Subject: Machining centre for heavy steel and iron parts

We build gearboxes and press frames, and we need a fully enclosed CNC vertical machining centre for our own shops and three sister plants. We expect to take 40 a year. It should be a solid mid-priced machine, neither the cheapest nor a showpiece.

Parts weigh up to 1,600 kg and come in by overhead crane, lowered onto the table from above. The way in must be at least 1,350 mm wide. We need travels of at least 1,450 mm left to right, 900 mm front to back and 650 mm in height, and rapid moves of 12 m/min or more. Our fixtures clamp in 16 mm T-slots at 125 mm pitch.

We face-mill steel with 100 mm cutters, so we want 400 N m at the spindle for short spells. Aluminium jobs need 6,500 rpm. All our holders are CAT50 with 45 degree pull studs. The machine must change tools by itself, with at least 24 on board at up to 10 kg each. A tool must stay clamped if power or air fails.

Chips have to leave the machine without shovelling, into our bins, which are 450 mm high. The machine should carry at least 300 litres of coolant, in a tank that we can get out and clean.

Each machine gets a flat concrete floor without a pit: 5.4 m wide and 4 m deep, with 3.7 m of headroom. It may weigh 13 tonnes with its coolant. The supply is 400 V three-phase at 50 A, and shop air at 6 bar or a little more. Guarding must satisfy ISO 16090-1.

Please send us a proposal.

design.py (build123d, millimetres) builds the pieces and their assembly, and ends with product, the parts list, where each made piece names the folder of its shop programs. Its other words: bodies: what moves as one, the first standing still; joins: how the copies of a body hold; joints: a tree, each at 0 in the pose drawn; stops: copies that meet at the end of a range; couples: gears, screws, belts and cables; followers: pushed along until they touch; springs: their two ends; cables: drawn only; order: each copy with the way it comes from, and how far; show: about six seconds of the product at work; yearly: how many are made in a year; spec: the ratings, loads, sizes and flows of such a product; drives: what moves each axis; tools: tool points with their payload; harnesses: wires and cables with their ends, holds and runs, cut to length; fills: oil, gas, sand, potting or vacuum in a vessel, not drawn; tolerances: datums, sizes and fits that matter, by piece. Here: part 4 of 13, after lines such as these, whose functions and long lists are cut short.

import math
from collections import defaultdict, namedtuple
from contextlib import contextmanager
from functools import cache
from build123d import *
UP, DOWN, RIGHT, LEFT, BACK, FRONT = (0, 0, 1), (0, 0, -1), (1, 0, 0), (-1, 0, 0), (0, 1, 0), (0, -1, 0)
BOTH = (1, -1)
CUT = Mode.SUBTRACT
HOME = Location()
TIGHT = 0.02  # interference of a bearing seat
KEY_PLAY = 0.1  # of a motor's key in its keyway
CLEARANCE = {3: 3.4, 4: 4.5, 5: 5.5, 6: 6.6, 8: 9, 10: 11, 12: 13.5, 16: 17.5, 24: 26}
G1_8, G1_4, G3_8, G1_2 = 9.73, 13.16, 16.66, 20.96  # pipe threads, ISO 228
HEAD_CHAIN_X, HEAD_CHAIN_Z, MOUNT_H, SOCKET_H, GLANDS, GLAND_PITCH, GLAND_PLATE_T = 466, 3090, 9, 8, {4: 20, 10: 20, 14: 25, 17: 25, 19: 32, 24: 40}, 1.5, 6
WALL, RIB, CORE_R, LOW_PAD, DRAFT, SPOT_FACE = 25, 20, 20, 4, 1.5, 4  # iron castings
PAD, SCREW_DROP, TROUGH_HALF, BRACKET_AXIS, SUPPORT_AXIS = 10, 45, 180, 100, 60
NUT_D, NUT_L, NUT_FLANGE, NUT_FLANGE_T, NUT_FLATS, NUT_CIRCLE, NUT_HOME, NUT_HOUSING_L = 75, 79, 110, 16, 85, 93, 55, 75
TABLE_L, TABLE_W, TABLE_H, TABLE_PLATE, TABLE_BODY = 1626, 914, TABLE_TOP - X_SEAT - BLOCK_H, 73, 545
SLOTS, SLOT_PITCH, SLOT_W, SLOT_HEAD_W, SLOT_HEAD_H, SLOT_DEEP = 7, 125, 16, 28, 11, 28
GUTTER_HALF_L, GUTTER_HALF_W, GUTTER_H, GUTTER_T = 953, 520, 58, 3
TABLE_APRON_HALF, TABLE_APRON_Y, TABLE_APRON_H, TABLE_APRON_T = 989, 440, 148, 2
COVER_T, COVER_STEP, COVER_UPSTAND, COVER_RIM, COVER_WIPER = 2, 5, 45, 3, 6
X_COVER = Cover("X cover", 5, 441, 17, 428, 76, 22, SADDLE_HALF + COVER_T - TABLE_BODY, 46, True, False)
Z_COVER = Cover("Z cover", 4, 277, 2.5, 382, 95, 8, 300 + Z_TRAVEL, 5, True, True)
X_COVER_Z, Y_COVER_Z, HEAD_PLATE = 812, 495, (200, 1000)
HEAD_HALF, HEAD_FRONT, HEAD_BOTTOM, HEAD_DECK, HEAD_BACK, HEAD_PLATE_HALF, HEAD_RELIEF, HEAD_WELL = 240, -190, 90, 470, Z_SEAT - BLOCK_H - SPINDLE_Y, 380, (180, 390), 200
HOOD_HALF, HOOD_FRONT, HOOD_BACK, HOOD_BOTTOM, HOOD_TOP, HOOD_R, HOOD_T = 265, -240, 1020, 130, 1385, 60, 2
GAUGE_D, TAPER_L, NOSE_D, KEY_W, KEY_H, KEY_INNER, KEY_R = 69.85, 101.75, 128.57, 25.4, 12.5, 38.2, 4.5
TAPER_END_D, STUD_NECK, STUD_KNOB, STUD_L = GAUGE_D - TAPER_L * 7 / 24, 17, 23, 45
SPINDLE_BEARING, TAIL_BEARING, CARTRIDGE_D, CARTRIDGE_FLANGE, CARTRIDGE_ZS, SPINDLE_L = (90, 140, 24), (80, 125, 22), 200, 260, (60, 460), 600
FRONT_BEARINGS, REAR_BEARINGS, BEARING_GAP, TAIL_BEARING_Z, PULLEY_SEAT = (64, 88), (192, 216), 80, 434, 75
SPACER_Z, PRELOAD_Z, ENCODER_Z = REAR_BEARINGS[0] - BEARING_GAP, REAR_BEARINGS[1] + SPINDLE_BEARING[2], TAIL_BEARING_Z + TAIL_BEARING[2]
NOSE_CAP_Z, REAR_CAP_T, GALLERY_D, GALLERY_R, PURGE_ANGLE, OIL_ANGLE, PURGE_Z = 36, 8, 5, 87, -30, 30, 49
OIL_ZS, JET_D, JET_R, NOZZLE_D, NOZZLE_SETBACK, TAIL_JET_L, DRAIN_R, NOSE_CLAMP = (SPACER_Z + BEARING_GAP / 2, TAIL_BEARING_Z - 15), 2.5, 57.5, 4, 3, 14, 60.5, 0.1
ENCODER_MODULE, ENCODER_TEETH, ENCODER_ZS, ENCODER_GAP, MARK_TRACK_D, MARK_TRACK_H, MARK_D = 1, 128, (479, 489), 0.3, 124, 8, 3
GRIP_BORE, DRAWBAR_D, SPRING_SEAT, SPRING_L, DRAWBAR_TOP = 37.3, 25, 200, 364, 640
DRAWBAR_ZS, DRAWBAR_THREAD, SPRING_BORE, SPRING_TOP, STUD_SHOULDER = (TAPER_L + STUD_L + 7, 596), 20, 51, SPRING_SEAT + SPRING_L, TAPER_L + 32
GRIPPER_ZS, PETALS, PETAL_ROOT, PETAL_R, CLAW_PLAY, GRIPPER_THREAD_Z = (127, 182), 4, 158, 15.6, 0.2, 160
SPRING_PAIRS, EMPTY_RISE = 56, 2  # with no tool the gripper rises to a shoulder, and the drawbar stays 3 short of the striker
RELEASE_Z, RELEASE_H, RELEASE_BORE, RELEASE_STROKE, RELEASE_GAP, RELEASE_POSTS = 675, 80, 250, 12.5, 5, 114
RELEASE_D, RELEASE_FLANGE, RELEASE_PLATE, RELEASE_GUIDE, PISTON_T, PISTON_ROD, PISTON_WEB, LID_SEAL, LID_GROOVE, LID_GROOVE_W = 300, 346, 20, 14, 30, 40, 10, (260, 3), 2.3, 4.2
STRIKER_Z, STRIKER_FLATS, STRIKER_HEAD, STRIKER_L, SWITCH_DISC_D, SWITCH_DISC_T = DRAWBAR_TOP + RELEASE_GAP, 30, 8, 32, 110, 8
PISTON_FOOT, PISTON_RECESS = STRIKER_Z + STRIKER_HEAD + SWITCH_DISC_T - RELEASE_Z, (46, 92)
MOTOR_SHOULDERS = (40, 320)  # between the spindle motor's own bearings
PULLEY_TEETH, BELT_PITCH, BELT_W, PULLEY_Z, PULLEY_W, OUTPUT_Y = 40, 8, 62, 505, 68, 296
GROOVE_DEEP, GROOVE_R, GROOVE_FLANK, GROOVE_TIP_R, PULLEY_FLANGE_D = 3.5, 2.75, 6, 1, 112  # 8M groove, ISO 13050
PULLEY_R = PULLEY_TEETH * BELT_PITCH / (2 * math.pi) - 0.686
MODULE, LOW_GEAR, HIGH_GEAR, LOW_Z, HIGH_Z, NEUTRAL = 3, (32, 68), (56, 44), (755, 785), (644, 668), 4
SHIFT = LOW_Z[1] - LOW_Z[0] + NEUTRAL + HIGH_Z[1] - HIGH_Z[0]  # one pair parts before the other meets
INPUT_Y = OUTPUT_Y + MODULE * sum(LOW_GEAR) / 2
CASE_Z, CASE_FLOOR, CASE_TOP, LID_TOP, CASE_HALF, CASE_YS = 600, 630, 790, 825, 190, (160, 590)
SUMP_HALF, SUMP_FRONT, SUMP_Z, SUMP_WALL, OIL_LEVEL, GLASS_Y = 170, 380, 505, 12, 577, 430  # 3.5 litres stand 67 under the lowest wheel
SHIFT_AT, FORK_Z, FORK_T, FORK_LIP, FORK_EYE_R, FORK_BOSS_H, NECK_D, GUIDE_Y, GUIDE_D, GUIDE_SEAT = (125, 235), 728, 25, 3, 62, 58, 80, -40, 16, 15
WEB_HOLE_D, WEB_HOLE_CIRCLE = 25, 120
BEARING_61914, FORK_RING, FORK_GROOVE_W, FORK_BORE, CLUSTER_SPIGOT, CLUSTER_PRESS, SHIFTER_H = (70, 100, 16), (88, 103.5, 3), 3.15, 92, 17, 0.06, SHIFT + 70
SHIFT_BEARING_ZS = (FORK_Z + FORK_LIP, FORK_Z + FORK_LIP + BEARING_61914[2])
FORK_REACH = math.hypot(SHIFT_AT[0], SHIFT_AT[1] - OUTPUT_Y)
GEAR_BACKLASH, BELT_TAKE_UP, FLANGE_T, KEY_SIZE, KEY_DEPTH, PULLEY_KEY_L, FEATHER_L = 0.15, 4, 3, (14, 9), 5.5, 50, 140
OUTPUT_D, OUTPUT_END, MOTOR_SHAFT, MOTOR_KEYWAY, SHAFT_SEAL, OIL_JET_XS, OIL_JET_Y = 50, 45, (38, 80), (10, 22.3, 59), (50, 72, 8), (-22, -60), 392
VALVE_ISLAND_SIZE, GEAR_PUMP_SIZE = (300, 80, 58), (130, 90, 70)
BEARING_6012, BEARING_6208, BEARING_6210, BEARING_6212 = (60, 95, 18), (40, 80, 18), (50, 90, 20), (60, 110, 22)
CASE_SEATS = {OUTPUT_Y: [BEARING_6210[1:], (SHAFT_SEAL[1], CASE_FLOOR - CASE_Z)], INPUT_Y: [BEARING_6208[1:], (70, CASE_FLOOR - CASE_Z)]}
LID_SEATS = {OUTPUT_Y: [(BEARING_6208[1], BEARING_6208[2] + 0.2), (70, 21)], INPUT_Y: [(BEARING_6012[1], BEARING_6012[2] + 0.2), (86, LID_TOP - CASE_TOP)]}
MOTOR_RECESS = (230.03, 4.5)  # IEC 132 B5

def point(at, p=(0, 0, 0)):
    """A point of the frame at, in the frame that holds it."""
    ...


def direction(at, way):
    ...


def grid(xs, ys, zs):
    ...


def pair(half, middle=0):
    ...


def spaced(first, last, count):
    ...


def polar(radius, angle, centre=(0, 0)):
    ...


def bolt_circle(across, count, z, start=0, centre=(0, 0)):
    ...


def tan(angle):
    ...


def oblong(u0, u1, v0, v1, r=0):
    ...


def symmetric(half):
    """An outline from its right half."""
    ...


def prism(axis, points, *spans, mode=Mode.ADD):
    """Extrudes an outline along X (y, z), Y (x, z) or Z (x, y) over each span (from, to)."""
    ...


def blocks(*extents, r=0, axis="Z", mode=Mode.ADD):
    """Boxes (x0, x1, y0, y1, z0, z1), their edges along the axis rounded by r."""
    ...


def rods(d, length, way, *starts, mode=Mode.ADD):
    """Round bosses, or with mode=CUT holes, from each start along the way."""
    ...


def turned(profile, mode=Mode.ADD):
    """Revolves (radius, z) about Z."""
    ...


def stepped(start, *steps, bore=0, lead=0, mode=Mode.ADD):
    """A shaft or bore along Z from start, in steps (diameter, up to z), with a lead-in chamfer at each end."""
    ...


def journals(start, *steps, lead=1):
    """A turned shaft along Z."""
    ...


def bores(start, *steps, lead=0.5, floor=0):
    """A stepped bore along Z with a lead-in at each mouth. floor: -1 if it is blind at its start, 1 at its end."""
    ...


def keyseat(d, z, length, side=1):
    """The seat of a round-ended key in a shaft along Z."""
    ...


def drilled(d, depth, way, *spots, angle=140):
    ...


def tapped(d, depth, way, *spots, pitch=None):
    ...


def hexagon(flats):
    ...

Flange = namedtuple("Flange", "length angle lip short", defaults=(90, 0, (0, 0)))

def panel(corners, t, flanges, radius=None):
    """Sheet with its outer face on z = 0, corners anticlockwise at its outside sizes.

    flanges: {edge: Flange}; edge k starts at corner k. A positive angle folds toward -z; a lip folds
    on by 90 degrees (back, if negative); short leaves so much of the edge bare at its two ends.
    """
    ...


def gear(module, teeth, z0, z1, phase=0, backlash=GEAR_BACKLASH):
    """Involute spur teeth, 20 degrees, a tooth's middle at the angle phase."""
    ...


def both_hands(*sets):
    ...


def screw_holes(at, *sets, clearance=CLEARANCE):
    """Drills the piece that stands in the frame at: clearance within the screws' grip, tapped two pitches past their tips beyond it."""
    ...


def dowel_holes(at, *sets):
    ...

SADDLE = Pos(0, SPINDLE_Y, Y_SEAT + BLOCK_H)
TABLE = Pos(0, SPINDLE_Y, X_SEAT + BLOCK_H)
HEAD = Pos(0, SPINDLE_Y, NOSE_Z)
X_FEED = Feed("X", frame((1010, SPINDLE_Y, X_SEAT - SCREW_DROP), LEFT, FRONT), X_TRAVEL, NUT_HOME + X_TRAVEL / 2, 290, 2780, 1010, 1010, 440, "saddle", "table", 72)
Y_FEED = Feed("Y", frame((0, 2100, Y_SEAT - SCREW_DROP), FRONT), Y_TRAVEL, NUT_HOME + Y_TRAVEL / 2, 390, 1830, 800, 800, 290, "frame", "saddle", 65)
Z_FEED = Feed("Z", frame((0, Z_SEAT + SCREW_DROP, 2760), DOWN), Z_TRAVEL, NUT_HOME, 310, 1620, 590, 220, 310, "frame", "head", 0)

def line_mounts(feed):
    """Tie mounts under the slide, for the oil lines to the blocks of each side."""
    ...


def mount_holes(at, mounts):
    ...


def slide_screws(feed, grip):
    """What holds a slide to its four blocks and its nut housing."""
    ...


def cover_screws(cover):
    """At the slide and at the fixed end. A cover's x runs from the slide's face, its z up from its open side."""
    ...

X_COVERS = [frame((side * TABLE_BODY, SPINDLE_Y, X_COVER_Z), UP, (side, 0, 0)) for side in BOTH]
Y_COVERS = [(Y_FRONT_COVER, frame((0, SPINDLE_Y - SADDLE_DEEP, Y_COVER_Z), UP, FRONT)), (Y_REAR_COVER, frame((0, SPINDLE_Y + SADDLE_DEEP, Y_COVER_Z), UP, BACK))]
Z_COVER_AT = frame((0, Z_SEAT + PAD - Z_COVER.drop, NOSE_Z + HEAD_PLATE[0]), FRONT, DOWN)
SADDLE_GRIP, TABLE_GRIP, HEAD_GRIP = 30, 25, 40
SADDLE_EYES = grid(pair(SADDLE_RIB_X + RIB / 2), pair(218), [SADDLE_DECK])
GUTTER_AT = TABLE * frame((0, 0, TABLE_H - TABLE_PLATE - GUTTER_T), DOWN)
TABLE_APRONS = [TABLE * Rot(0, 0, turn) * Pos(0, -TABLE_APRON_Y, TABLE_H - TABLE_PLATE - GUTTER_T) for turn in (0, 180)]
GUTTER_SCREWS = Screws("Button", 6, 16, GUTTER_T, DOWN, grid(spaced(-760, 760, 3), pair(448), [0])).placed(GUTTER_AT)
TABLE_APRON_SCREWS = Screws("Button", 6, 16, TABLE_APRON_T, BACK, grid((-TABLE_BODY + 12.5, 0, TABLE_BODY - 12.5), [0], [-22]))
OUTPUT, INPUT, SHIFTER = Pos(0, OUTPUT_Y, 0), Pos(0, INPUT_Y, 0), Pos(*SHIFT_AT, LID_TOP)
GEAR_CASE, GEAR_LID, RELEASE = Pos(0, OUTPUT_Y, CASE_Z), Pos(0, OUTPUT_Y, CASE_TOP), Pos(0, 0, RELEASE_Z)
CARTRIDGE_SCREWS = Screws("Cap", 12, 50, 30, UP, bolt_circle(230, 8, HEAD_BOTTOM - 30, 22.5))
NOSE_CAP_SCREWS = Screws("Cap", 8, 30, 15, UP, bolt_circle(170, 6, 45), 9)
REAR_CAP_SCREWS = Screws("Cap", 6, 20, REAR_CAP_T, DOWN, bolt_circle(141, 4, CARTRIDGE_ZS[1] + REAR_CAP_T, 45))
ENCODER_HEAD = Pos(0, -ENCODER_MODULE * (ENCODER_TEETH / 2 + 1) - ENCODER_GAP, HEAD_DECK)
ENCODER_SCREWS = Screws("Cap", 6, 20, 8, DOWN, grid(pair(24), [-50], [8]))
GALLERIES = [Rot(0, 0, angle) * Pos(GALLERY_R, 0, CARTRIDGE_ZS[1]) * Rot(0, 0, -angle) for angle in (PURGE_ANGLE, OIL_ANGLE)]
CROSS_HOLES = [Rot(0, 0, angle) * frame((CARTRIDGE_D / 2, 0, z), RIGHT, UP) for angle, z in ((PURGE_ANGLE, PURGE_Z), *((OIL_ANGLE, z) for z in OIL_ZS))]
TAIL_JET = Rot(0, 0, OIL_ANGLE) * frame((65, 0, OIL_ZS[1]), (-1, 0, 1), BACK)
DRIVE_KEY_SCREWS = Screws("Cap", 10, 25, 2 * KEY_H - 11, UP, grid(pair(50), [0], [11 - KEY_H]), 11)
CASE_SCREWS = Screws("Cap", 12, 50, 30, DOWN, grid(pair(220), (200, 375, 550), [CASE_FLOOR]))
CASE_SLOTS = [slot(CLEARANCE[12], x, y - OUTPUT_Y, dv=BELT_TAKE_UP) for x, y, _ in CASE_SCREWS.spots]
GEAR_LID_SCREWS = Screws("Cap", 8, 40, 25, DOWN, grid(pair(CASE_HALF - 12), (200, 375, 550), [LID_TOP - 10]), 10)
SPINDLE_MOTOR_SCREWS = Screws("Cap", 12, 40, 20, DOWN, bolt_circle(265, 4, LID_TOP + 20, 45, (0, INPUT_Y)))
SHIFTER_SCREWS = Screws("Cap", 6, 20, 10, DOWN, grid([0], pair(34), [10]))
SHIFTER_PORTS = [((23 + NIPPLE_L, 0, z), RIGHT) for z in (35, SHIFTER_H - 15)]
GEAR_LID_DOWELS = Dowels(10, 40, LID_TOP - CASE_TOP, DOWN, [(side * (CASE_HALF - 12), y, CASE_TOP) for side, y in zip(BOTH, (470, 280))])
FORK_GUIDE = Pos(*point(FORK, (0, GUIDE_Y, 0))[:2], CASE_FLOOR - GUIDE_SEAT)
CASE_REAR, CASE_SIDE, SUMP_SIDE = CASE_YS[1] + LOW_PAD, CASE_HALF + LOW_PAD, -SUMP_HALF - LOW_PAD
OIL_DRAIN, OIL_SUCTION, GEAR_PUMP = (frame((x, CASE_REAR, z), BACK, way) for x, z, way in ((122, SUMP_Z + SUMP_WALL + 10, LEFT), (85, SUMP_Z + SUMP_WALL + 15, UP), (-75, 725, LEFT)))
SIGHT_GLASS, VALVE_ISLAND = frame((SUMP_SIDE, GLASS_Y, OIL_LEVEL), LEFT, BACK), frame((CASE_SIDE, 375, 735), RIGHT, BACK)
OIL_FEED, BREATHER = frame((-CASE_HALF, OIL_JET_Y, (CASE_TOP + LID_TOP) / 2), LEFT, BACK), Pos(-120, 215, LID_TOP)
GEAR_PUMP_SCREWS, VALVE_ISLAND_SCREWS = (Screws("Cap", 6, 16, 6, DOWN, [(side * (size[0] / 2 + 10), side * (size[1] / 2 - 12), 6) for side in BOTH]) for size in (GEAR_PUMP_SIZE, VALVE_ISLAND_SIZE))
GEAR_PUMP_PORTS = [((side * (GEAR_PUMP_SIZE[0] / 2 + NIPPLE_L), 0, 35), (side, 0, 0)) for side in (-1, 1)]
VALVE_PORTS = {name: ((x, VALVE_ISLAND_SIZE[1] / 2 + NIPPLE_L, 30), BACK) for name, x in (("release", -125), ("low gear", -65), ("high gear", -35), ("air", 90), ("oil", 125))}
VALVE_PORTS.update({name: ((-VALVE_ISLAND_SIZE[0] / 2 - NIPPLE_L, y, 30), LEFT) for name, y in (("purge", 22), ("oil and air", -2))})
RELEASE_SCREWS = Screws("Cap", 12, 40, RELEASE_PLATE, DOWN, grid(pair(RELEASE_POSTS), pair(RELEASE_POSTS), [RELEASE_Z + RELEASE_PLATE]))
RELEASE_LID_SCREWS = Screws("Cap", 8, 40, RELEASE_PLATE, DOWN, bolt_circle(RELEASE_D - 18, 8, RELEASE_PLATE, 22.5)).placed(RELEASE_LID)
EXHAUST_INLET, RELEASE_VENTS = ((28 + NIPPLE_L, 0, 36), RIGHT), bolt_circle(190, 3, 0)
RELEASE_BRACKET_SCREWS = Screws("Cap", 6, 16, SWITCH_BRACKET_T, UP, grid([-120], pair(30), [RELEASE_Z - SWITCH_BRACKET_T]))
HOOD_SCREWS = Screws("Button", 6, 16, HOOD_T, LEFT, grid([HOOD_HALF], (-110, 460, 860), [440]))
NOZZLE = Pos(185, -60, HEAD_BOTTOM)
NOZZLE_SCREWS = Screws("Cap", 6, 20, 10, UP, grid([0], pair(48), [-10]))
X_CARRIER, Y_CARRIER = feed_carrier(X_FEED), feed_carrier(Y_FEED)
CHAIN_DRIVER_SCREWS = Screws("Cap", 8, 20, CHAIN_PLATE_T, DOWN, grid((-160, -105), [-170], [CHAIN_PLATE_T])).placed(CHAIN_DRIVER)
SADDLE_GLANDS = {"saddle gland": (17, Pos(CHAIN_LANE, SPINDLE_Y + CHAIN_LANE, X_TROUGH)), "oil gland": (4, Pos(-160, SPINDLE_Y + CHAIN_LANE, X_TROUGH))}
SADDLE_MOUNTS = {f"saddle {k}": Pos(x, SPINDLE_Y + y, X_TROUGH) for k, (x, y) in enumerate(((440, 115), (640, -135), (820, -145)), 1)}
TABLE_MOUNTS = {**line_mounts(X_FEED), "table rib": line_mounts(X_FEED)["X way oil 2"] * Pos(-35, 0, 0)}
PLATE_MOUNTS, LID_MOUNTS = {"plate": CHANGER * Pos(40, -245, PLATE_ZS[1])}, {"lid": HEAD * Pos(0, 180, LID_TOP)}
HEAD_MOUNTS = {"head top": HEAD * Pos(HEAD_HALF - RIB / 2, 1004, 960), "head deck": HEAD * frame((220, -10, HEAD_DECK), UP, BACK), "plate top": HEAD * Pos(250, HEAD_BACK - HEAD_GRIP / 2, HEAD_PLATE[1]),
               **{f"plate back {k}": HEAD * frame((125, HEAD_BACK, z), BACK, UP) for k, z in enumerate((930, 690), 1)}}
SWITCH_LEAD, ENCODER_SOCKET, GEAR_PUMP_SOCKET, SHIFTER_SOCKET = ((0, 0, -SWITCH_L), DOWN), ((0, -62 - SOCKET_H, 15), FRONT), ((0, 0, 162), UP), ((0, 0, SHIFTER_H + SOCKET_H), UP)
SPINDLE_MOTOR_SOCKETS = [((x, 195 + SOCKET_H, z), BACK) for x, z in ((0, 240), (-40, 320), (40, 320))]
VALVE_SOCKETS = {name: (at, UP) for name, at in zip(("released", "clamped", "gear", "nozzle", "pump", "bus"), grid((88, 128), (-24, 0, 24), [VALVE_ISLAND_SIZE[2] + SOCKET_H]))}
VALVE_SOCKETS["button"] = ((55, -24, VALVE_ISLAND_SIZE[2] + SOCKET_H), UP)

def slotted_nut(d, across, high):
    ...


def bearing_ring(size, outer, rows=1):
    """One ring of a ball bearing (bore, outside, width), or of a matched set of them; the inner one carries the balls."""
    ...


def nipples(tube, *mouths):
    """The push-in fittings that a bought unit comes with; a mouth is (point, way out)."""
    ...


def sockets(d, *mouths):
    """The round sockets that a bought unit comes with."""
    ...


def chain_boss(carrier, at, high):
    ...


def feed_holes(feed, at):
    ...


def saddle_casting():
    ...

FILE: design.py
def make_saddle():
    with BuildPart() as saddle:
        add(saddle_casting())
        tapped(24, 45, DOWN, *SADDLE_EYES)  # for eye bolts
        mount_holes(SADDLE, {**line_mounts(Y_FEED), **SADDLE_MOUNTS})
        for bundle, at in SADDLE_GLANDS.values():
            rods(GLANDS[bundle], 30, DOWN, point(SADDLE.inverse() * at), mode=CUT)
        screw_holes(SADDLE, Y_CARRIER.screws()[1], X_CARRIER.screws()[0])
        feed_holes(X_FEED, SADDLE)
        screw_holes(SADDLE, *slide_screws(Y_FEED, SADDLE_GRIP), *(cover_screws(X_COVER)[1].placed(at) for at in X_COVERS), *(cover_screws(cover)[0][0].placed(at) for cover, at in Y_COVERS))
    return saddle.part


def t_slot(top=TABLE_H):
    neck, floor = TABLE_H - SLOT_DEEP + SLOT_HEAD_H, TABLE_H - SLOT_DEEP
    return symmetric([(SLOT_HEAD_W / 2, floor), (SLOT_HEAD_W / 2, neck), (SLOT_W / 2, neck), (SLOT_W / 2, top)])


def table_casting():  # it is lifted by eye bolts in its T-slots
    under = TABLE_H - TABLE_PLATE
    nut_x, flank = point(X_FEED.at, (0, 0, X_FEED.nut + NUT_HOUSING_L / 2))[0], TABLE_APRON_Y - TABLE_APRON_T
    with BuildPart() as table:
        blocks((*pair(TABLE_L / 2), *pair(TABLE_W / 2), under, TABLE_H))
        blocks(*((*pair(TABLE_BODY), *pair(15, y), PAD, under) for y in pair(X_FEED.gauge)),  # ribs and pads
               *((s * (TABLE_BODY - WALL), s * TABLE_BODY, *pair(X_COVER.half - COVER_T), 0, under) for s in BOTH),
               *((*pair(RIB / 2, x), *pair(X_FEED.gauge), PAD, under) for x in (-nut_x, nut_x)),
               *((*pair(WALL / 2, x), *pair(flank), under - 45, under - GUTTER_T - 2) for x, _, _ in TABLE_APRON_SCREWS.spots),
               (*pair(WALL / 2), *pair(X_COVER.half - COVER_T), under - 45, under),
               (*pair(45, nut_x), *pair(110), 0, 35),
               *((s * (X_FEED.block_half - 70), s * TABLE_BODY, *pair(70, y), 0, TABLE_GRIP) for s in BOTH for y in pair(X_FEED.gauge)))
        blocks(*((s * (TABLE_BODY - WALL), s * TABLE_BODY, -210, 210, -20, 35) for s in BOTH), r=15, axis="X", mode=CUT)
        chain_boss(X_CARRIER, TABLE, under)
    return table.part


def make_table():
    with BuildPart() as table:
        add(table_casting())
        with GridLocations(0, SLOT_PITCH, 1, SLOTS):
            prism("X", t_slot(), pair(TABLE_L / 2), mode=CUT)
        mount_holes(TABLE, TABLE_MOUNTS)
        screw_holes(TABLE, *slide_screws(X_FEED, TABLE_GRIP), X_CARRIER.screws()[1], GUTTER_SCREWS, *(TABLE_APRON_SCREWS.placed(at) for at in TABLE_APRONS), *(s.placed(at) for at in X_COVERS for s in cover_screws(X_COVER)[0]))
    return table.part


def make_table_gutter():
    with BuildPart() as gutter:
        panel(oblong(*pair(GUTTER_HALF_L), *pair(GUTTER_HALF_W)), GUTTER_T, dict.fromkeys(range(4), Flange(GUTTER_H)))
        blocks((*pair(TABLE_L / 2 - 30), *pair(TABLE_APRON_Y - 1), -GUTTER_T, 0), r=10, mode=CUT)
        rods(30, GUTTER_T, DOWN, *grid(pair(GUTTER_HALF_L - 50), pair(GUTTER_HALF_W - 40), [0]), mode=CUT)  # drains
        screw_holes(GUTTER_AT, GUTTER_SCREWS)
    return gutter.part


def make_table_apron():
    with BuildPart() as apron:
        prism("Y", symmetric([(TABLE_APRON_HALF, -TABLE_APRON_H, 3), (TABLE_APRON_HALF, -54, 10), (GUTTER_HALF_L - 60, -54, 5), (GUTTER_HALF_L - 60, -5, 3)]), (0, TABLE_APRON_T))
        screw_holes(HOME, TABLE_APRON_SCREWS)
    return apron.part

# ---------------------------------------------------------------- Head, spindle and gearbox

def head_casting():
    plate, inner = HEAD_BACK - HEAD_GRIP, HEAD_HALF - RIB
    with BuildPart() as head:
        prism("X", [(HEAD_FRONT, HEAD_BOTTOM), (250, HEAD_BOTTOM, 100), (plate, HEAD_PLATE[0] + 10), (plate, 960), (900, 960, 60), (640, CASE_Z, 30), (CASE_YS[0], CASE_Z), (CASE_YS[0], HEAD_DECK, 10), (HEAD_FRONT, HEAD_DECK)], pair(HEAD_HALF))
        fillet(head.edges().filter_by(Axis.Z).group_by(Axis.Y)[0], 50)
        blocks((*pair(HEAD_PLATE_HALF), plate, HEAD_BACK, *HEAD_PLATE))
        rods(50, 2 * (HOOD_HALF - HOOD_T), LEFT, *((HOOD_HALF - HOOD_T, y, z) for _, y, z in HOOD_SCREWS.spots))  # bosses for the cover
        blocks((*pair(HEAD_WELL), CASE_YS[0] - 25, 640, HEAD_DECK - LOW_PAD, 1000), (*pair(inner), 600, plate, HEAD_DECK - LOW_PAD, 1000), r=CORE_R, mode=CUT)
        blocks((-HEAD_HALF, -HEAD_WELL, *pair(25, GLASS_Y), OIL_LEVEL - 25, CASE_FLOOR), r=CORE_R, axis="X", mode=CUT)  # shows the sight glass
        for y0, y1, z0, z1 in ((150, 420, 115, 140), (440, 720, 142, 185), (740, plate, 188, 235)):
            prism("X", [(y0, z0, CORE_R), (y1, z1, CORE_R), (y1, HEAD_DECK - WALL, CORE_R), (y0, HEAD_DECK - WALL, CORE_R)], pair(inner), mode=CUT)
            rods(170, WALL, DOWN, (0, (y0 + y1) / 2, HEAD_DECK), mode=CUT)
        blocks(*((s * 135, s * inner, HEAD_FRONT + 35, 200, HEAD_BOTTOM + 45, HEAD_DECK - 55) for s in BOTH), r=CORE_R, axis="Y", mode=CUT)
        blocks(*((s * RIB / 2, s * 170, HEAD_FRONT + WALL, -130, HEAD_BOTTOM + 65, HEAD_DECK - 75) for s in BOTH), r=15, mode=CUT)
        for side in BOTH:
            prism("Z", [(side * 50, -135), (side * 150, -135), (side * 150, -35)], (HEAD_BOTTOM + 65, HEAD_DECK - 75), mode=CUT)
            prism("Z", [(side * 15, 170), (side * 150, 170), (side * 150, 35)], (HEAD_BOTTOM + 65, HEAD_DECK - 75), mode=CUT)
        stepped(HEAD_BOTTOM, (CARTRIDGE_D + 2 * TIGHT, HEAD_RELIEF[0]), (CARTRIDGE_D + 10, HEAD_RELIEF[1]), (CARTRIDGE_D + 2 * TIGHT, HEAD_DECK), mode=CUT)
        rods(60, 2 * HEAD_HALF, RIGHT, (-HEAD_HALF, 900, 800), mode=CUT)  # for a lifting bar
    return head.part


def make_head():
    with BuildPart() as head:
        add(head_casting())
        tapped(16, 32, DOWN, *grid(pair(RELEASE_POSTS), pair(RELEASE_POSTS), [HEAD_DECK]))
        mount_holes(HEAD, {**line_mounts(Z_FEED), **HEAD_MOUNTS})
        screw_holes(HOME, CARTRIDGE_SCREWS, CASE_SCREWS, NOZZLE_SCREWS.placed(NOZZLE), ENCODER_SCREWS.placed(ENCODER_HEAD), *both_hands(HOOD_SCREWS))
        screw_holes(HEAD, *slide_screws(Z_FEED, HEAD_GRIP), CHAIN_DRIVER_SCREWS, *(s.placed(Z_COVER_AT) for s in cover_screws(Z_COVER)[0]))
    return head.part


def make_spindle_shaft():
    pulley_top = PULLEY_Z + PULLEY_W
    with BuildPart() as shaft:
        journals(0, (NOSE_D, NOSE_CAP_Z - 1), (106, FRONT_BEARINGS[0]), (89.2, FRONT_BEARINGS[0] + 3), (SPINDLE_BEARING[0] + TIGHT, PRELOAD_Z - 2), (87, PRELOAD_Z + 2), (90, PRELOAD_Z + 23), (87, TAIL_BEARING_Z),
                 (79.2, TAIL_BEARING_Z + 3), (TAIL_BEARING[0] + TIGHT, ENCODER_Z - 1), (PULLEY_SEAT, pulley_top - 2), (72, pulley_top + 2), (PULLEY_SEAT, pulley_top + 22), (71, SPINDLE_L))
        turned([(0, 0), (GAUGE_D / 2, 0), (TAPER_END_D / 2, TAPER_L), (22.5, TAPER_L + 2), (22.5, 126), (GRIP_BORE / 2, 130), (GRIP_BORE / 2, GRIPPER_ZS[1] + EMPTY_RISE), (13, GRIPPER_ZS[1] + EMPTY_RISE), (13, SPRING_SEAT),
                (SPRING_BORE / 2, SPRING_SEAT), (SPRING_BORE / 2, SPINDLE_L - 1), (SPRING_BORE / 2 + 1, SPINDLE_L), (0, SPINDLE_L)], CUT)
        blocks(*((s * KEY_INNER, s * 70, *pair(KEY_W / 2), -KEY_H, KEY_H) for s in BOTH), r=KEY_R, axis="X", mode=CUT)
        for side in BOTH:  # two keys keep the balance
            keyseat(PULLEY_SEAT, PULLEY_Z + 2, PULLEY_KEY_L, side)
        screw_holes(HOME, DRIVE_KEY_SCREWS)
    return shaft.part


def make_drive_key():
    with BuildPart() as key:
        prism("X", symmetric([(KEY_W / 2, -KEY_H, 1.5), (KEY_W / 2, KEY_H, KEY_R + 0.5)]), (KEY_INNER, 62.5))
        screw_holes(HOME, DRIVE_KEY_SCREWS)
    return key.part


def cross_hole(at, depth):
    """Leads a gallery inward; its mouth is plugged."""
    drilled(GALLERY_D, depth, direction(at, DOWN), point(at), angle=118)
    rods(6, 9, direction(at, DOWN), point(at), mode=CUT)


def make_spindle_housing():  # one gallery takes oil and air to the bearings, the other purge air to the nose
    (bottom, top), (purge, oil) = CARTRIDGE_ZS, map(point, GALLERIES)
    with BuildPart() as housing:
        journals(bottom, (CARTRIDGE_FLANGE, HEAD_BOTTOM), (CARTRIDGE_D - 1, HEAD_BOTTOM + 4), (CARTRIDGE_D, top), lead=2)
        bores(bottom, (SPINDLE_BEARING[1], PRELOAD_Z), (127, PRELOAD_Z + 30), (116, TAIL_BEARING_Z), (TAIL_BEARING[1], top), lead=1)
        tapped(G1_8, 9, DOWN, purge, oil)
        drilled(GALLERY_D, top - bottom, DOWN, purge)
        drilled(GALLERY_D, top - OIL_ZS[0] + 4, DOWN, oil)
        for at, depth in zip(CROSS_HOLES[1:], (45, 38)):
            cross_hole(at, depth)
        rods(JET_D, TAIL_JET_L, direction(TAIL_JET, UP), point(TAIL_JET), mode=CUT)  # aimed up at the rollers
        screw_holes(HOME, CARTRIDGE_SCREWS, NOSE_CAP_SCREWS, REAR_CAP_SCREWS)
    return housing.part


def make_nose_cap():  # its grooves are the labyrinth, and purge air fills the wide one
    face = CARTRIDGE_ZS[0] - NOSE_CLAMP  # the spigot is ground to the measured stack, to leave this gap and clamp the outer rings
    with BuildPart() as cap:
        journals(NOSE_CAP_Z, (CARTRIDGE_D, face), (SPINDLE_BEARING[1] - 0.05, FRONT_BEARINGS[0]))
        stepped(NOSE_CAP_Z, (106.6, 39), (113, 42), (106.6, PURGE_Z - 3), (113, PURGE_Z + 3), (106.6, 57), (127, FRONT_BEARINGS[0]), mode=CUT)
        cross_hole(CROSS_HOLES[0], 45)
        drilled(GALLERY_D - 1, face - PURGE_Z, DOWN, (*polar(GALLERY_R, PURGE_ANGLE), face))
        rods(GALLERY_D - 1, face - NOSE_CAP_Z, UP, (0, DRAIN_R, NOSE_CAP_Z), mode=CUT)  # drains the spent oil
        screw_holes(HOME, NOSE_CAP_SCREWS)
    return cap.part


def make_rear_cap():  # clamps the roller bearing's outer ring
    with BuildPart() as cap:
        journals(ENCODER_Z, (TAIL_BEARING[1] - 0.05, CARTRIDGE_ZS[1]), (155, CARTRIDGE_ZS[1] + REAR_CAP_T), lead=0.5)
        bores(ENCODER_Z, (114, CARTRIDGE_ZS[1] + 1), (90.6, CARTRIDGE_ZS[1] + REAR_CAP_T))
        screw_holes(HOME, REAR_CAP_SCREWS)
    return cap.part


def make_encoder_wheel():  # the pulley's nut clamps it on the roller bearing's inner ring
    with BuildPart() as wheel:
        gear(ENCODER_MODULE, ENCODER_TEETH, *ENCODER_ZS)
        journals(ENCODER_Z, (90, PULLEY_Z), lead=0.5)
        stepped(ENCODER_ZS[1], (MARK_TRACK_D, ENCODER_ZS[1] + MARK_TRACK_H))
        drilled(MARK_D, 3, RIGHT, (-MARK_TRACK_D / 2, 0, ENCODER_ZS[1] + MARK_TRACK_H / 2))  # the once-a-turn mark that orients the keys
        bores(ENCODER_Z, (PULLEY_SEAT + TIGHT, PULLEY_Z))
    return wheel.part


def make_encoder_head():
    with BuildPart() as head:
        reach, track = ENCODER_MODULE * (ENCODER_TEETH / 2 + 1) - MARK_TRACK_D / 2, ENCODER_ZS[1] - HEAD_DECK
        blocks((-33, 33, -62, -38, 0, 8), (-14, 14, -62, 0, 6, 24), (-14, 14, -62, reach, track + 1, track + MARK_TRACK_H), r=3)
        sockets(12, ENCODER_SOCKET)
        screw_holes(HOME, ENCODER_SCREWS)
    return head.part


def make_inner_spacer():  # ground in a pair with the outer one
    with BuildPart() as spacer:
        journals(0, (104, BEARING_GAP), lead=0.5)
        bores(0, (SPINDLE_BEARING[0] + 0.1, BEARING_GAP))
    return spacer.part


def make_outer_spacer():  # its groove leads oil and air round to two jets, one aimed into each pair of bearings
    across, middle = SPINDLE_BEARING[1] - 0.1, BEARING_GAP / 2
    with BuildPart() as spacer:
        journals(0, (across, middle - 4), (across - 4, middle + 4), (across, BEARING_GAP), lead=0.5)
        bores(0, (125, NOZZLE_SETBACK), (106, BEARING_GAP - NOZZLE_SETBACK), (125, BEARING_GAP))
        for side in BOTH:
            drilled(NOZZLE_D, middle + 2 - NOZZLE_SETBACK, (0, 0, -side), (side * JET_R, 0, middle + side * (middle - NOZZLE_SETBACK)))
            rods(JET_D, across / 2 - JET_R, (-side, 0, 0), (side * across / 2, 0, middle), mode=CUT)
    return spacer.part


def make_tail_bearing_outer():  # its ribs guide the rollers
    bore, across, wide = TAIL_BEARING
    with BuildPart() as ring:
        stepped(0, (across, wide), lead=1)
        stepped(0, (110, 5), (91.6, wide - 5), (110, wide), mode=CUT)
    return ring.part


def make_tail_bearing_inner():  # plain, so that the shaft can grow
    with BuildPart() as ring:
        stepped(0, (91.5, TAIL_BEARING[2]), bore=TAIL_BEARING[0], lead=1)
    return ring.part


def make_bearing_6012_outer():
    return bearing_ring(BEARING_6012, True)


def make_bearing_6012_inner():
    return bearing_ring(BEARING_6012, False)


def make_spindle_bearing_outer():
    return bearing_ring(SPINDLE_BEARING, True, rows=2)


def make_spindle_bearing_inner():
    return bearing_ring(SPINDLE_BEARING, False, rows=2)


def make_bearing_6208_outer():
    return bearing_ring(BEARING_6208, True)


def make_bearing_6208_inner():
    return bearing_ring(BEARING_6208, False)


def make_bearing_6210_outer():
    return bearing_ring(BEARING_6210, True)


def make_bearing_6210_inner():
    return bearing_ring(BEARING_6210, False)


def make_bearing_6212_outer():
    return bearing_ring(BEARING_6212, True)


def make_bearing_6212_inner():
    return bearing_ring(BEARING_6212, False)


def make_lock_nut_m90():
    return slotted_nut(90, 120, 20)


def make_lock_nut_m75():
    return slotted_nut(PULLEY_SEAT, 98, 18)


def make_drawbar():  # the gripper is screwed on its foot with thread locker; its tip knocks the tool loose, and air down its bore blows the taper clean
    (bottom, top), shoulder, core = DRAWBAR_ZS, GRIPPER_ZS[1], DRAWBAR_THREAD - 2.3
    with BuildPart() as bar:
        journals(bottom, (core, GRIPPER_THREAD_Z), (DRAWBAR_THREAD, shoulder - 4), (core, shoulder), (DRAWBAR_D, SPRING_TOP), (core, SPRING_TOP + 4), (DRAWBAR_THREAD, top), lead=0.5)
        rods(GALLERY_D, top - bottom, DOWN, (0, 0, top), mode=CUT)
    return bar.part


def make_gripper():  # its claws lie on the whole 45 degree shoulder of the CAT50 pull stud, and their backs on the spindle's bore; pushed down, they open
    (bottom, top), back, claw, room = GRIPPER_ZS, (GRIP_BORE - 0.1) / 2, STUD_NECK / 2 + CLAW_PLAY, STUD_KNOB / 2 + CLAW_PLAY
    with BuildPart() as gripper:
        turned([(claw, bottom + 2), (claw + 2, bottom), (back - 1, bottom), (back, bottom + 1), (back, bottom + 7.2), (PETAL_R, bottom + 10.4), (PETAL_R, PETAL_ROOT), (back, PETAL_ROOT + 3), (back, top),
                (DRAWBAR_THREAD / 2, top), (DRAWBAR_THREAD / 2, GRIPPER_THREAD_Z), (room, GRIPPER_THREAD_Z), *((r, STUD_SHOULDER + r - STUD_NECK / 2) for r in (room, claw))])
        with PolarLocations(0, PETALS, 180 / PETALS):
            blocks((0, GRIP_BORE, -1, 1, bottom, PETAL_ROOT), mode=CUT)
    return gripper.part


def make_disc_spring_stack():  # nested pairs, coned in turn up and down
    levels, cone = spaced(0, SPRING_L, SPRING_PAIRS + 1), 0.5
    with BuildPart() as stack:
        outer = [p for z in levels[2:-1:2] for p in ((25, z - cone), (14, z), (25, z + cone))]
        inner = [p for z in levels[-2::-2] for p in ((12.7, z + cone), (23.7, z), (12.7, z - cone))]
        turned([(12.7, 0), (16, 0), (25, cone), *outer, (25, SPRING_L - cone), (16, SPRING_L), (12.7, SPRING_L), *inner])
    return stack.part


def make_drawbar_nut():  # tight on the drawbar's shoulder; the striker bears on its top
    high = DRAWBAR_TOP - SPRING_TOP
    with BuildPart() as nut:
        journals(0, (SPRING_BORE - 0.1, high))
        tapped(DRAWBAR_THREAD, DRAWBAR_ZS[1] - SPRING_TOP + 3, UP, (0, 0, 0), pitch=1.5)
        rods(CLEARANCE[6], high, UP, (0, 0, 0), mode=CUT)
        blocks(*((s * 20.5, s * 30, -30, 30, high - 20, high) for s in BOTH), mode=CUT)
    return nut.part


def parallel_key(wide, high, length):  # DIN 6885, round ends
    with BuildPart() as key:
        blocks((0, high, *pair(wide / 2), 0, length), r=wide / 2, axis="X")
    return key.part


def make_pulley_key():
    return parallel_key(*KEY_SIZE, PULLEY_KEY_L)


def keyway_top(bore):
    return bore / 2 + KEY_SIZE[1] - KEY_DEPTH + 0.3


def belt_grooves():
    """A pulley's outline: each groove has a round floor, flanks that open, and rounded tips."""
    apex = PULLEY_R - GROOVE_DEEP + GROOVE_R - GROOVE_R / math.sin(math.radians(GROOVE_FLANK))
    mouth = math.degrees((PULLEY_R - apex) * tan(GROOVE_FLANK) / PULLEY_R)
    groove = ((PULLEY_R, -mouth, GROOVE_TIP_R), (apex, 0, GROOVE_R), (PULLEY_R, mouth, GROOVE_TIP_R))
    return [(*polar(radius, 360 * k / PULLEY_TEETH + turn), r) for k in range(PULLEY_TEETH) for radius, turn, r in groove]


def belt_pulley(bore, sides):
    with BuildPart() as pulley:
        prism("Z", belt_grooves(), (0, PULLEY_W))
        bores(0, (bore + TIGHT, PULLEY_W))
        blocks(*((0, side * keyway_top(bore), *pair(KEY_SIZE[0] / 2), 0, PULLEY_W) for side in sides), mode=CUT)
    return pulley.part


def make_spindle_pulley():
    return belt_pulley(PULLEY_SEAT, BOTH)


def make_drive_pulley():
    return belt_pulley(OUTPUT_END, [1])


def make_pulley_flange():
    with BuildPart() as flange:
        stepped(0, (PULLEY_FLANGE_D, FLANGE_T), bore=OUTPUT_END + 0.3)
    return flange.part


def make_spindle_belt():  # drawn to the land between its teeth
    with BuildPart() as belt:
        with BuildSketch():
            with Locations((0, OUTPUT_Y / 2)):
                SlotCenterToCenter(OUTPUT_Y, 2 * PULLEY_R + 4.5, rotation=90)
                SlotCenterToCenter(OUTPUT_Y, 2 * PULLEY_R, rotation=90, mode=CUT)
        extrude(amount=BELT_W)
    return belt.part


def gear_case_casting():  # the wheels run clear of the oil, which drains into the sump; it slides back on its slots to tension the belt
    ys, floor, high = [y - OUTPUT_Y for y in CASE_YS], CASE_FLOOR - CASE_Z, CASE_TOP - CASE_Z
    front, bottom, inner = SUMP_FRONT - OUTPUT_Y, SUMP_Z - CASE_Z, SUMP_HALF - SUMP_WALL
    with BuildPart() as case:
        blocks((*pair(CASE_HALF), *ys, 0, high), (*pair(HEAD_HALF), *ys, 0, floor), r=30)
        blocks((*pair(HEAD_WELL), *ys, 0, LOW_PAD), mode=CUT)  # between its feet
        rods(100, LOW_PAD, UP, (0, 0, 0))  # boss for the seal
        blocks((*pair(SUMP_HALF), front, ys[1], bottom, LOW_PAD), r=CORE_R)
        blocks(*((*xs, ys[1] - 1, CASE_REAR - OUTPUT_Y, *zs) for xs, zs in (((-160, 155), (floor - 10, high - 15)), ((65, 145), (bottom + 4, bottom + 45)))), r=10, axis="Y")  # pads for the pump, and for suction and drain
        blocks((CASE_HALF - 1, CASE_SIDE, ys[0] + 40, ys[1] - 40, floor + 8, high - 10), (SUMP_SIDE, 1 - SUMP_HALF, *pair(20, GLASS_Y - OUTPUT_Y), *pair(17, OIL_LEVEL - CASE_Z)), r=10, axis="X")  # for the valves and the sight glass
        blocks((*pair(CASE_HALF - 24), ys[0] + 18, ys[1] - 18, floor, high), r=CORE_R, mode=CUT)
        blocks((*pair(inner), front + SUMP_WALL, ys[1] - SUMP_WALL, bottom + SUMP_WALL, LOW_PAD), r=CORE_R - SUMP_WALL, mode=CUT)
        blocks(*((s * 70, s * inner, front + 20, ys[1] - 26, 0, floor) for s in BOTH), r=CORE_R, mode=CUT)  # down to the sump
    return case.part


def make_gear_case():
    floor = CASE_FLOOR - CASE_Z
    with BuildPart() as case:
        add(gear_case_casting())
        for y, steps in CASE_SEATS.items():
            for d, depth in steps:
                rods(d, depth, DOWN, (0, y - OUTPUT_Y, floor), mode=CUT)
        for d, at in ((G3_8, OIL_DRAIN), (G1_8, OIL_SUCTION), (G1_2, SIGHT_GLASS)):
            rods(d, 30, direction(at, DOWN), point(GEAR_CASE.inverse() * at), mode=CUT)
        rods(GUIDE_D - TIGHT, GUIDE_SEAT + 1, DOWN, point(GEAR_CASE.inverse() * FORK_GUIDE, (0, 0, GUIDE_SEAT)), mode=CUT)
        for opening in CASE_SLOTS:
            prism("Z", opening, (0, floor), mode=CUT)
        screw_holes(GEAR_CASE, GEAR_LID_SCREWS, GEAR_PUMP_SCREWS.placed(GEAR_PUMP), VALVE_ISLAND_SCREWS.placed(VALVE_ISLAND))
        dowel_holes(GEAR_CASE, GEAR_LID_DOWELS)
    return case.part


def make_shaft_seal():
    r, rim, wide = SHAFT_SEAL[0] / 2, SHAFT_SEAL[1] / 2, SHAFT_SEAL[2]
    with BuildPart() as seal:
        turned([(r + 2, 0), (rim, 0), (rim, wide - 1), (rim - 1, wide), (rim - 3, wide), (rim - 3, 2), (r + 3, 2), (r + 3, wide - 0.5), (r + 2, wide - 0.5), (r, wide - 2.3), (r + 1.6, 2)])
    return seal.part


def make_drain_plug():
    with BuildPart() as plug:
        stepped(-12, (G3_8, 0), (22, 4), lead=0.8)
        prism("Z", hexagon(8), (-4, 4), mode=CUT)
    return plug.part


def make_sight_glass():
    with BuildPart() as glass:
        stepped(-10, (G1_2, 0), bore=14)
        prism("Z", hexagon(27), (0, 8))
        stepped(5, (17, 8), mode=CUT)
    return glass.part


def make_breather():
    with BuildPart() as breather:
        stepped(-12, (G1_2, 0), (18, 14), (32, 28), lead=1)
        prism("Z", hexagon(27), (0, 8))
        stepped(-12, (10, 24), mode=CUT)
        rods(3, 32, RIGHT, (-16, 0, 19), mode=CUT)
    return breather.part


def flanged_unit(size, screws):
    blocks((*pair(size[0] / 2 + 19), *pair(size[1] / 2), 0, screws.grip), (*pair(size[0] / 2), *pair(size[1] / 2), 0, size[2]), r=5)
    screw_holes(HOME, screws)


def make_gear_oil_pump():
    with BuildPart() as pump:
        flanged_unit(GEAR_PUMP_SIZE, GEAR_PUMP_SCREWS)
        stepped(GEAR_PUMP_SIZE[2], (72, GEAR_PUMP_SOCKET[0][2] - SOCKET_H))  # motor
        sockets(12, GEAR_PUMP_SOCKET)
        nipples(6, *GEAR_PUMP_PORTS)
    return pump.part


def make_valve_island():
    length, wide, high = VALVE_ISLAND_SIZE
    with BuildPart() as island:
        flanged_unit(VALVE_ISLAND_SIZE, VALVE_ISLAND_SCREWS)
        blocks(*((*pair(1, x), *pair(wide), 42, high) for x in spaced(-110, 70, 7)), mode=CUT)  # between its slices
        sockets(12, *VALVE_SOCKETS.values())
        for name, mouth in VALVE_PORTS.items():
            nipples({"release": 12, "air": 12, "oil": 4}.get(name, 6), mouth)
    return island.part


def make_gear_case_lid():  # a gallery in it drops the pump's oil on each pair of gears
    high, own = LID_TOP - CASE_TOP, GEAR_LID.inverse()
    with BuildPart() as lid:
        blocks((*pair(CASE_HALF), *(y - OUTPUT_Y for y in CASE_YS), 0, high), r=30)
        for y, steps in LID_SEATS.items():
            for d, depth in steps:
                rods(d, depth, UP, (0, y - OUTPUT_Y, 0), mode=CUT)
        rods(*MOTOR_RECESS, DOWN, (0, INPUT_Y - OUTPUT_Y, high), mode=CUT)
        rods(13, high, DOWN, point(own * SHIFTER), mode=CUT)
        rods(G1_2, high, DOWN, point(own * BREATHER), mode=CUT)
        tapped(G1_8, 9, RIGHT, point(own * OIL_FEED))
        drilled(GALLERY_D, CASE_HALF + OIL_JET_XS[0] + 4, RIGHT, point(own * OIL_FEED))
        drilled(JET_D, high / 2, UP, *grid(OIL_JET_XS, [OIL_JET_Y - OUTPUT_Y], [0]))
        guide = (*point(own * FORK_GUIDE)[:2], 0)
        drilled(GUIDE_D - 0.5, GUIDE_SEAT + 1.7, UP, guide)
        rods(GUIDE_D + TIGHT, GUIDE_SEAT + 1, UP, guide, mode=CUT)
        tapped(12, 22, DOWN, *grid(pair(150), [INPUT_Y - OUTPUT_Y], [high]))  # for eye bolts
        screw_holes(GEAR_LID, GEAR_LID_SCREWS, SPINDLE_MOTOR_SCREWS, SHIFTER_SCREWS.placed(SHIFTER))
        dowel_holes(GEAR_LID, GEAR_LID_DOWELS)
        mount_holes(HEAD * GEAR_LID, LID_MOUNTS)
    return lid.part


def make_output_shaft():  # two long keys carry the sliding cluster
    with BuildPart() as shaft:
        journals(PULLEY_Z - 22, (40, PULLEY_Z - 5), (37.7, PULLEY_Z - 2), (OUTPUT_END, PULLEY_Z + PULLEY_W + FLANGE_T), (OUTPUT_D + TIGHT, CASE_FLOOR - 3), (OUTPUT_D - 0.8, CASE_FLOOR), (58, CASE_FLOOR + 10),
                 (OUTPUT_D - 0.8, CASE_FLOOR + 13), (OUTPUT_D - 0.05, CASE_TOP), (39.2, CASE_TOP + 3), (BEARING_6208[0] + TIGHT, CASE_TOP + 17))
        keyseat(OUTPUT_END, PULLEY_Z + 3, PULLEY_KEY_L)
        for side in BOTH:
            keyseat(OUTPUT_D, HIGH_Z[0] - 3, FEATHER_L, side)
    return shaft.part


def make_feather_key():
    return parallel_key(KEY_SIZE[0] + TIGHT, KEY_SIZE[1], FEATHER_L)


def chamfered_gear(teeth, z0, z1, phase):
    """A gearbox wheel, its tooth ends chamfered to slide into mesh."""
    with BuildPart(mode=Mode.PRIVATE) as wheel:
        gear(MODULE, teeth, z0, z1, phase)
        stepped(z0, (MODULE * (teeth + 2) + 1, z1), lead=3, mode=Mode.INTERSECT)
    add(wheel.part)


def make_sliding_cluster():  # drawn in low gear; its hub carries the fork's bearing and the high gear's pinion
    foot = SHIFT_BEARING_ZS[0] - CLUSTER_SPIGOT
    with BuildPart() as cluster:
        chamfered_gear(LOW_GEAR[1], *LOW_Z, 90)
        journals(foot, (BEARING_61914[0] + TIGHT, SHIFT_BEARING_ZS[1] - 3), (69.2, SHIFT_BEARING_ZS[1]), (NECK_D, LOW_Z[0] + 2))
        bores(foot, (OUTPUT_D, LOW_Z[1]), lead=1)
        rods(WEB_HOLE_D, LOW_Z[1] - LOW_Z[0], UP, *bolt_circle(WEB_HOLE_CIRCLE, 6, LOW_Z[0], 30), mode=CUT)  # let the oil's spray down to the fork's bearing
        blocks((*pair(keyway_top(OUTPUT_D)), *pair(KEY_SIZE[0] / 2 + 0.05), foot, LOW_Z[1]), mode=CUT)
    return cluster.part


def make_sliding_pinion():  # pressed on the cluster's hub; the shaft's keys drive it too
    (foot, face), top = (z + SHIFT for z in HIGH_Z), SHIFT_BEARING_ZS[0]
    with BuildPart() as pinion:
        chamfered_gear(HIGH_GEAR[1], foot, face, 90)
        stepped(face, (NECK_D, top))
        bores(foot, (OUTPUT_D + 0.3, top - CLUSTER_SPIGOT - 0.5), (BEARING_61914[0] + TIGHT - CLUSTER_PRESS, top))
        blocks((*pair(keyway_top(OUTPUT_D)), *pair(KEY_SIZE[0] / 2 + 0.05), foot, top), mode=CUT)
    return pinion.part


def make_input_cluster():  # the motor's keyed shaft slips into its bore
    top = LID_TOP - 10
    with BuildPart() as cluster:
        journals(CASE_FLOOR - 17, (BEARING_6208[0] + TIGHT, CASE_FLOOR - 3), (39.2, CASE_FLOOR), (50, HIGH_Z[0] + 5), (70, CASE_TOP), (59.2, CASE_TOP + 3), (BEARING_6012[0] + TIGHT, top))
        chamfered_gear(LOW_GEAR[0], *LOW_Z, -90 + 180 / LOW_GEAR[0])
        chamfered_gear(HIGH_GEAR[0], *HIGH_Z, -90 + 180 / HIGH_GEAR[0])
        bores(LID_TOP - MOTOR_SHAFT[1] - 3, (MOTOR_SHAFT[0] + TIGHT, top), lead=1, floor=-1)
        blocks((0, MOTOR_KEYWAY[1], *pair(MOTOR_KEYWAY[0] / 2), top - MOTOR_KEYWAY[2], top), mode=CUT)
    return cluster.part


def make_shift_fork():  # screwed on the cylinder's rod; it slides on its guide and carries the cluster in a ball bearing
    end, boss, groove = FORK_REACH + FORK_EYE_R, GUIDE_D, FORK_LIP + BEARING_61914[2]
    with BuildPart() as fork:
        prism("Z", [(-boss - 2, GUIDE_Y - boss - 2, boss + 2), (FORK_REACH - 30, -FORK_EYE_R, 20), (end, -FORK_EYE_R, FORK_EYE_R), (end, FORK_EYE_R, FORK_EYE_R),
                    (FORK_REACH - 30, FORK_EYE_R, 40), (-boss - 2, 14, 12)], (0, FORK_T))
        rods(2 * boss, FORK_BOSS_H, UP, (0, GUIDE_Y, 0))
        rods(10, FORK_T, UP, (0, 0, 0), mode=CUT)
        rods(GUIDE_D + 0.1, FORK_BOSS_H, UP, (0, GUIDE_Y, 0), mode=CUT)
        with Locations((FORK_REACH, 0)):
            stepped(0, (FORK_BORE, FORK_LIP), (BEARING_61914[1], groove), (FORK_RING[1], groove + FORK_GROOVE_W), (BEARING_61914[1], FORK_T), mode=CUT)
    return fork.part


def make_fork_guide():
    with BuildPart() as guide:
        journals(0, (GUIDE_D, CASE_TOP - CASE_FLOOR + 2 * GUIDE_SEAT))
    return guide.part


def make_fork_ring():  # DIN 472
    bore, across, thick = FORK_RING
    with BuildPart() as ring:
        stepped(0, (across, thick), bore=bore)
        blocks((0, across, -12, 12, 0, thick), mode=CUT)
        rods(3.5, thick, UP, *grid([45], pair(16.5), [0]), mode=CUT)
    return ring.part


def make_bearing_61914_outer():
    return bearing_ring(BEARING_61914, True)


def make_bearing_61914_inner():
    return bearing_ring(BEARING_61914, False)


def make_shift_cylinder():
    with BuildPart() as cylinder:
        blocks((-23, 23, -42, 42, 0, 10), (-23, 23, -23, 23, 0, SHIFTER_H), r=5)
        rods(24, 42, LEFT, (0, 0, 24))  # the rod lock, which a spring sets when the air fails
        stepped(0, (12.1, 25), (32, 25 + SHIFT + 20), mode=CUT)
        nipples(6, *SHIFTER_PORTS)
        sockets(12, SHIFTER_SOCKET)
        screw_holes(HOME, SHIFTER_SCREWS)
    return cylinder.part


def make_shift_rod():
    with BuildPart() as rod:
        stepped(FORK_Z - LID_TOP, (10, FORK_Z + FORK_T - LID_TOP), (12, 25 + SHIFT), (31.9, 25 + SHIFT + 20), lead=0.5)
    return rod.part

def make_spindle_motor_case():
    with BuildPart() as case:
        blocks((-125, 125, -125, 125, 0, 380), r=12)
        with Locations(*bolt_circle(340, 4, 20, 45)):  # room for the screws
            blocks((-45, 45, -45, 45, 0, 400), r=18, mode=CUT)
        rods(230, 4, DOWN, (0, 0, 0))
        stepped(380, (215, 480), lead=6)  # blower
        blocks((-70, 70, 120, 195, 200, 360), r=8)  # terminal box
        for d, mouth in zip((40, 23, 17), SPINDLE_MOTOR_SOCKETS):
            sockets(d, mouth)
        rods(14.5, 20, UP, *bolt_circle(265, 4, 0, 45), mode=CUT)
        stepped(-5, (38.2, MOTOR_SHOULDERS[0]), (45.2, MOTOR_SHOULDERS[1]), mode=CUT)
    return case.part


def make_spindle_motor_shaft():
    with BuildPart() as shaft:
        stepped(-80, (38, MOTOR_SHOULDERS[0]), (45, MOTOR_SHOULDERS[1]), lead=1)
        blocks((14, 22, *pair((MOTOR_KEYWAY[0] - KEY_PLAY) / 2), -68, -12), r=4.5, axis="X")
        chamfer(shaft.faces().filter_by(Axis.X).sort_by(Axis.X)[-1].edges(), 0.8)
    return shaft.part


def make_release_post():
    high = RELEASE_Z - HEAD_DECK
    with BuildPart() as post:
        journals(-28, (16, -4), (13, 0), (30, high))
        tapped(12, 24, DOWN, (0, 0, high))
        blocks(*((s * 12, s * 20, -20, 20, high - 60, high - 40) for s in BOTH), mode=CUT)
    return post.part


def make_release_cylinder():  # 29.4 kN at 6 bar, against 24.2 kN of springs and friction
    floor = RELEASE_H - PISTON_T - RELEASE_STROKE
    with BuildPart() as cylinder:
        journals(0, (RELEASE_FLANGE, RELEASE_PLATE), (RELEASE_D, RELEASE_H))
        blocks((*pair(RELEASE_D), RELEASE_D / 2 + 2, RELEASE_D, 0, RELEASE_PLATE), mode=CUT)  # clears the gear case
        bores(0, (PISTON_ROD + 4 - TIGHT, RELEASE_GUIDE), (80, floor), (RELEASE_BORE, RELEASE_H), lead=1.5)
        rods(9, floor, UP, *RELEASE_VENTS, mode=CUT)
        screw_holes(RELEASE, RELEASE_SCREWS, RELEASE_LID_SCREWS, RELEASE_BRACKET_SCREWS)
    return cylinder.part


def make_rod_bush():
    with BuildPart() as bush:
        stepped(0, (PISTON_ROD + 4, 12), bore=PISTON_ROD, lead=0.6)
    return bush.part


def make_release_piston():
    foot, land = PISTON_FOOT, RELEASE_BORE - 0.2
    with BuildPart() as piston:
        journals(RELEASE_H - PISTON_T, (land, RELEASE_H - 18.3), (RELEASE_BORE - 8.4, RELEASE_H - 11.7), (land, RELEASE_H))
        stepped(RELEASE_H - PISTON_T, (PISTON_RECESS[1], RELEASE_H - PISTON_WEB), bore=PISTON_RECESS[0], mode=CUT)
        journals(foot, (PISTON_ROD - 0.05, RELEASE_H - 1))
        tapped(16, STRIKER_L, UP, (0, 0, foot))
        rods(CLEARANCE[6], RELEASE_H - foot, UP, (0, 0, foot), mode=CUT)
    return piston.part
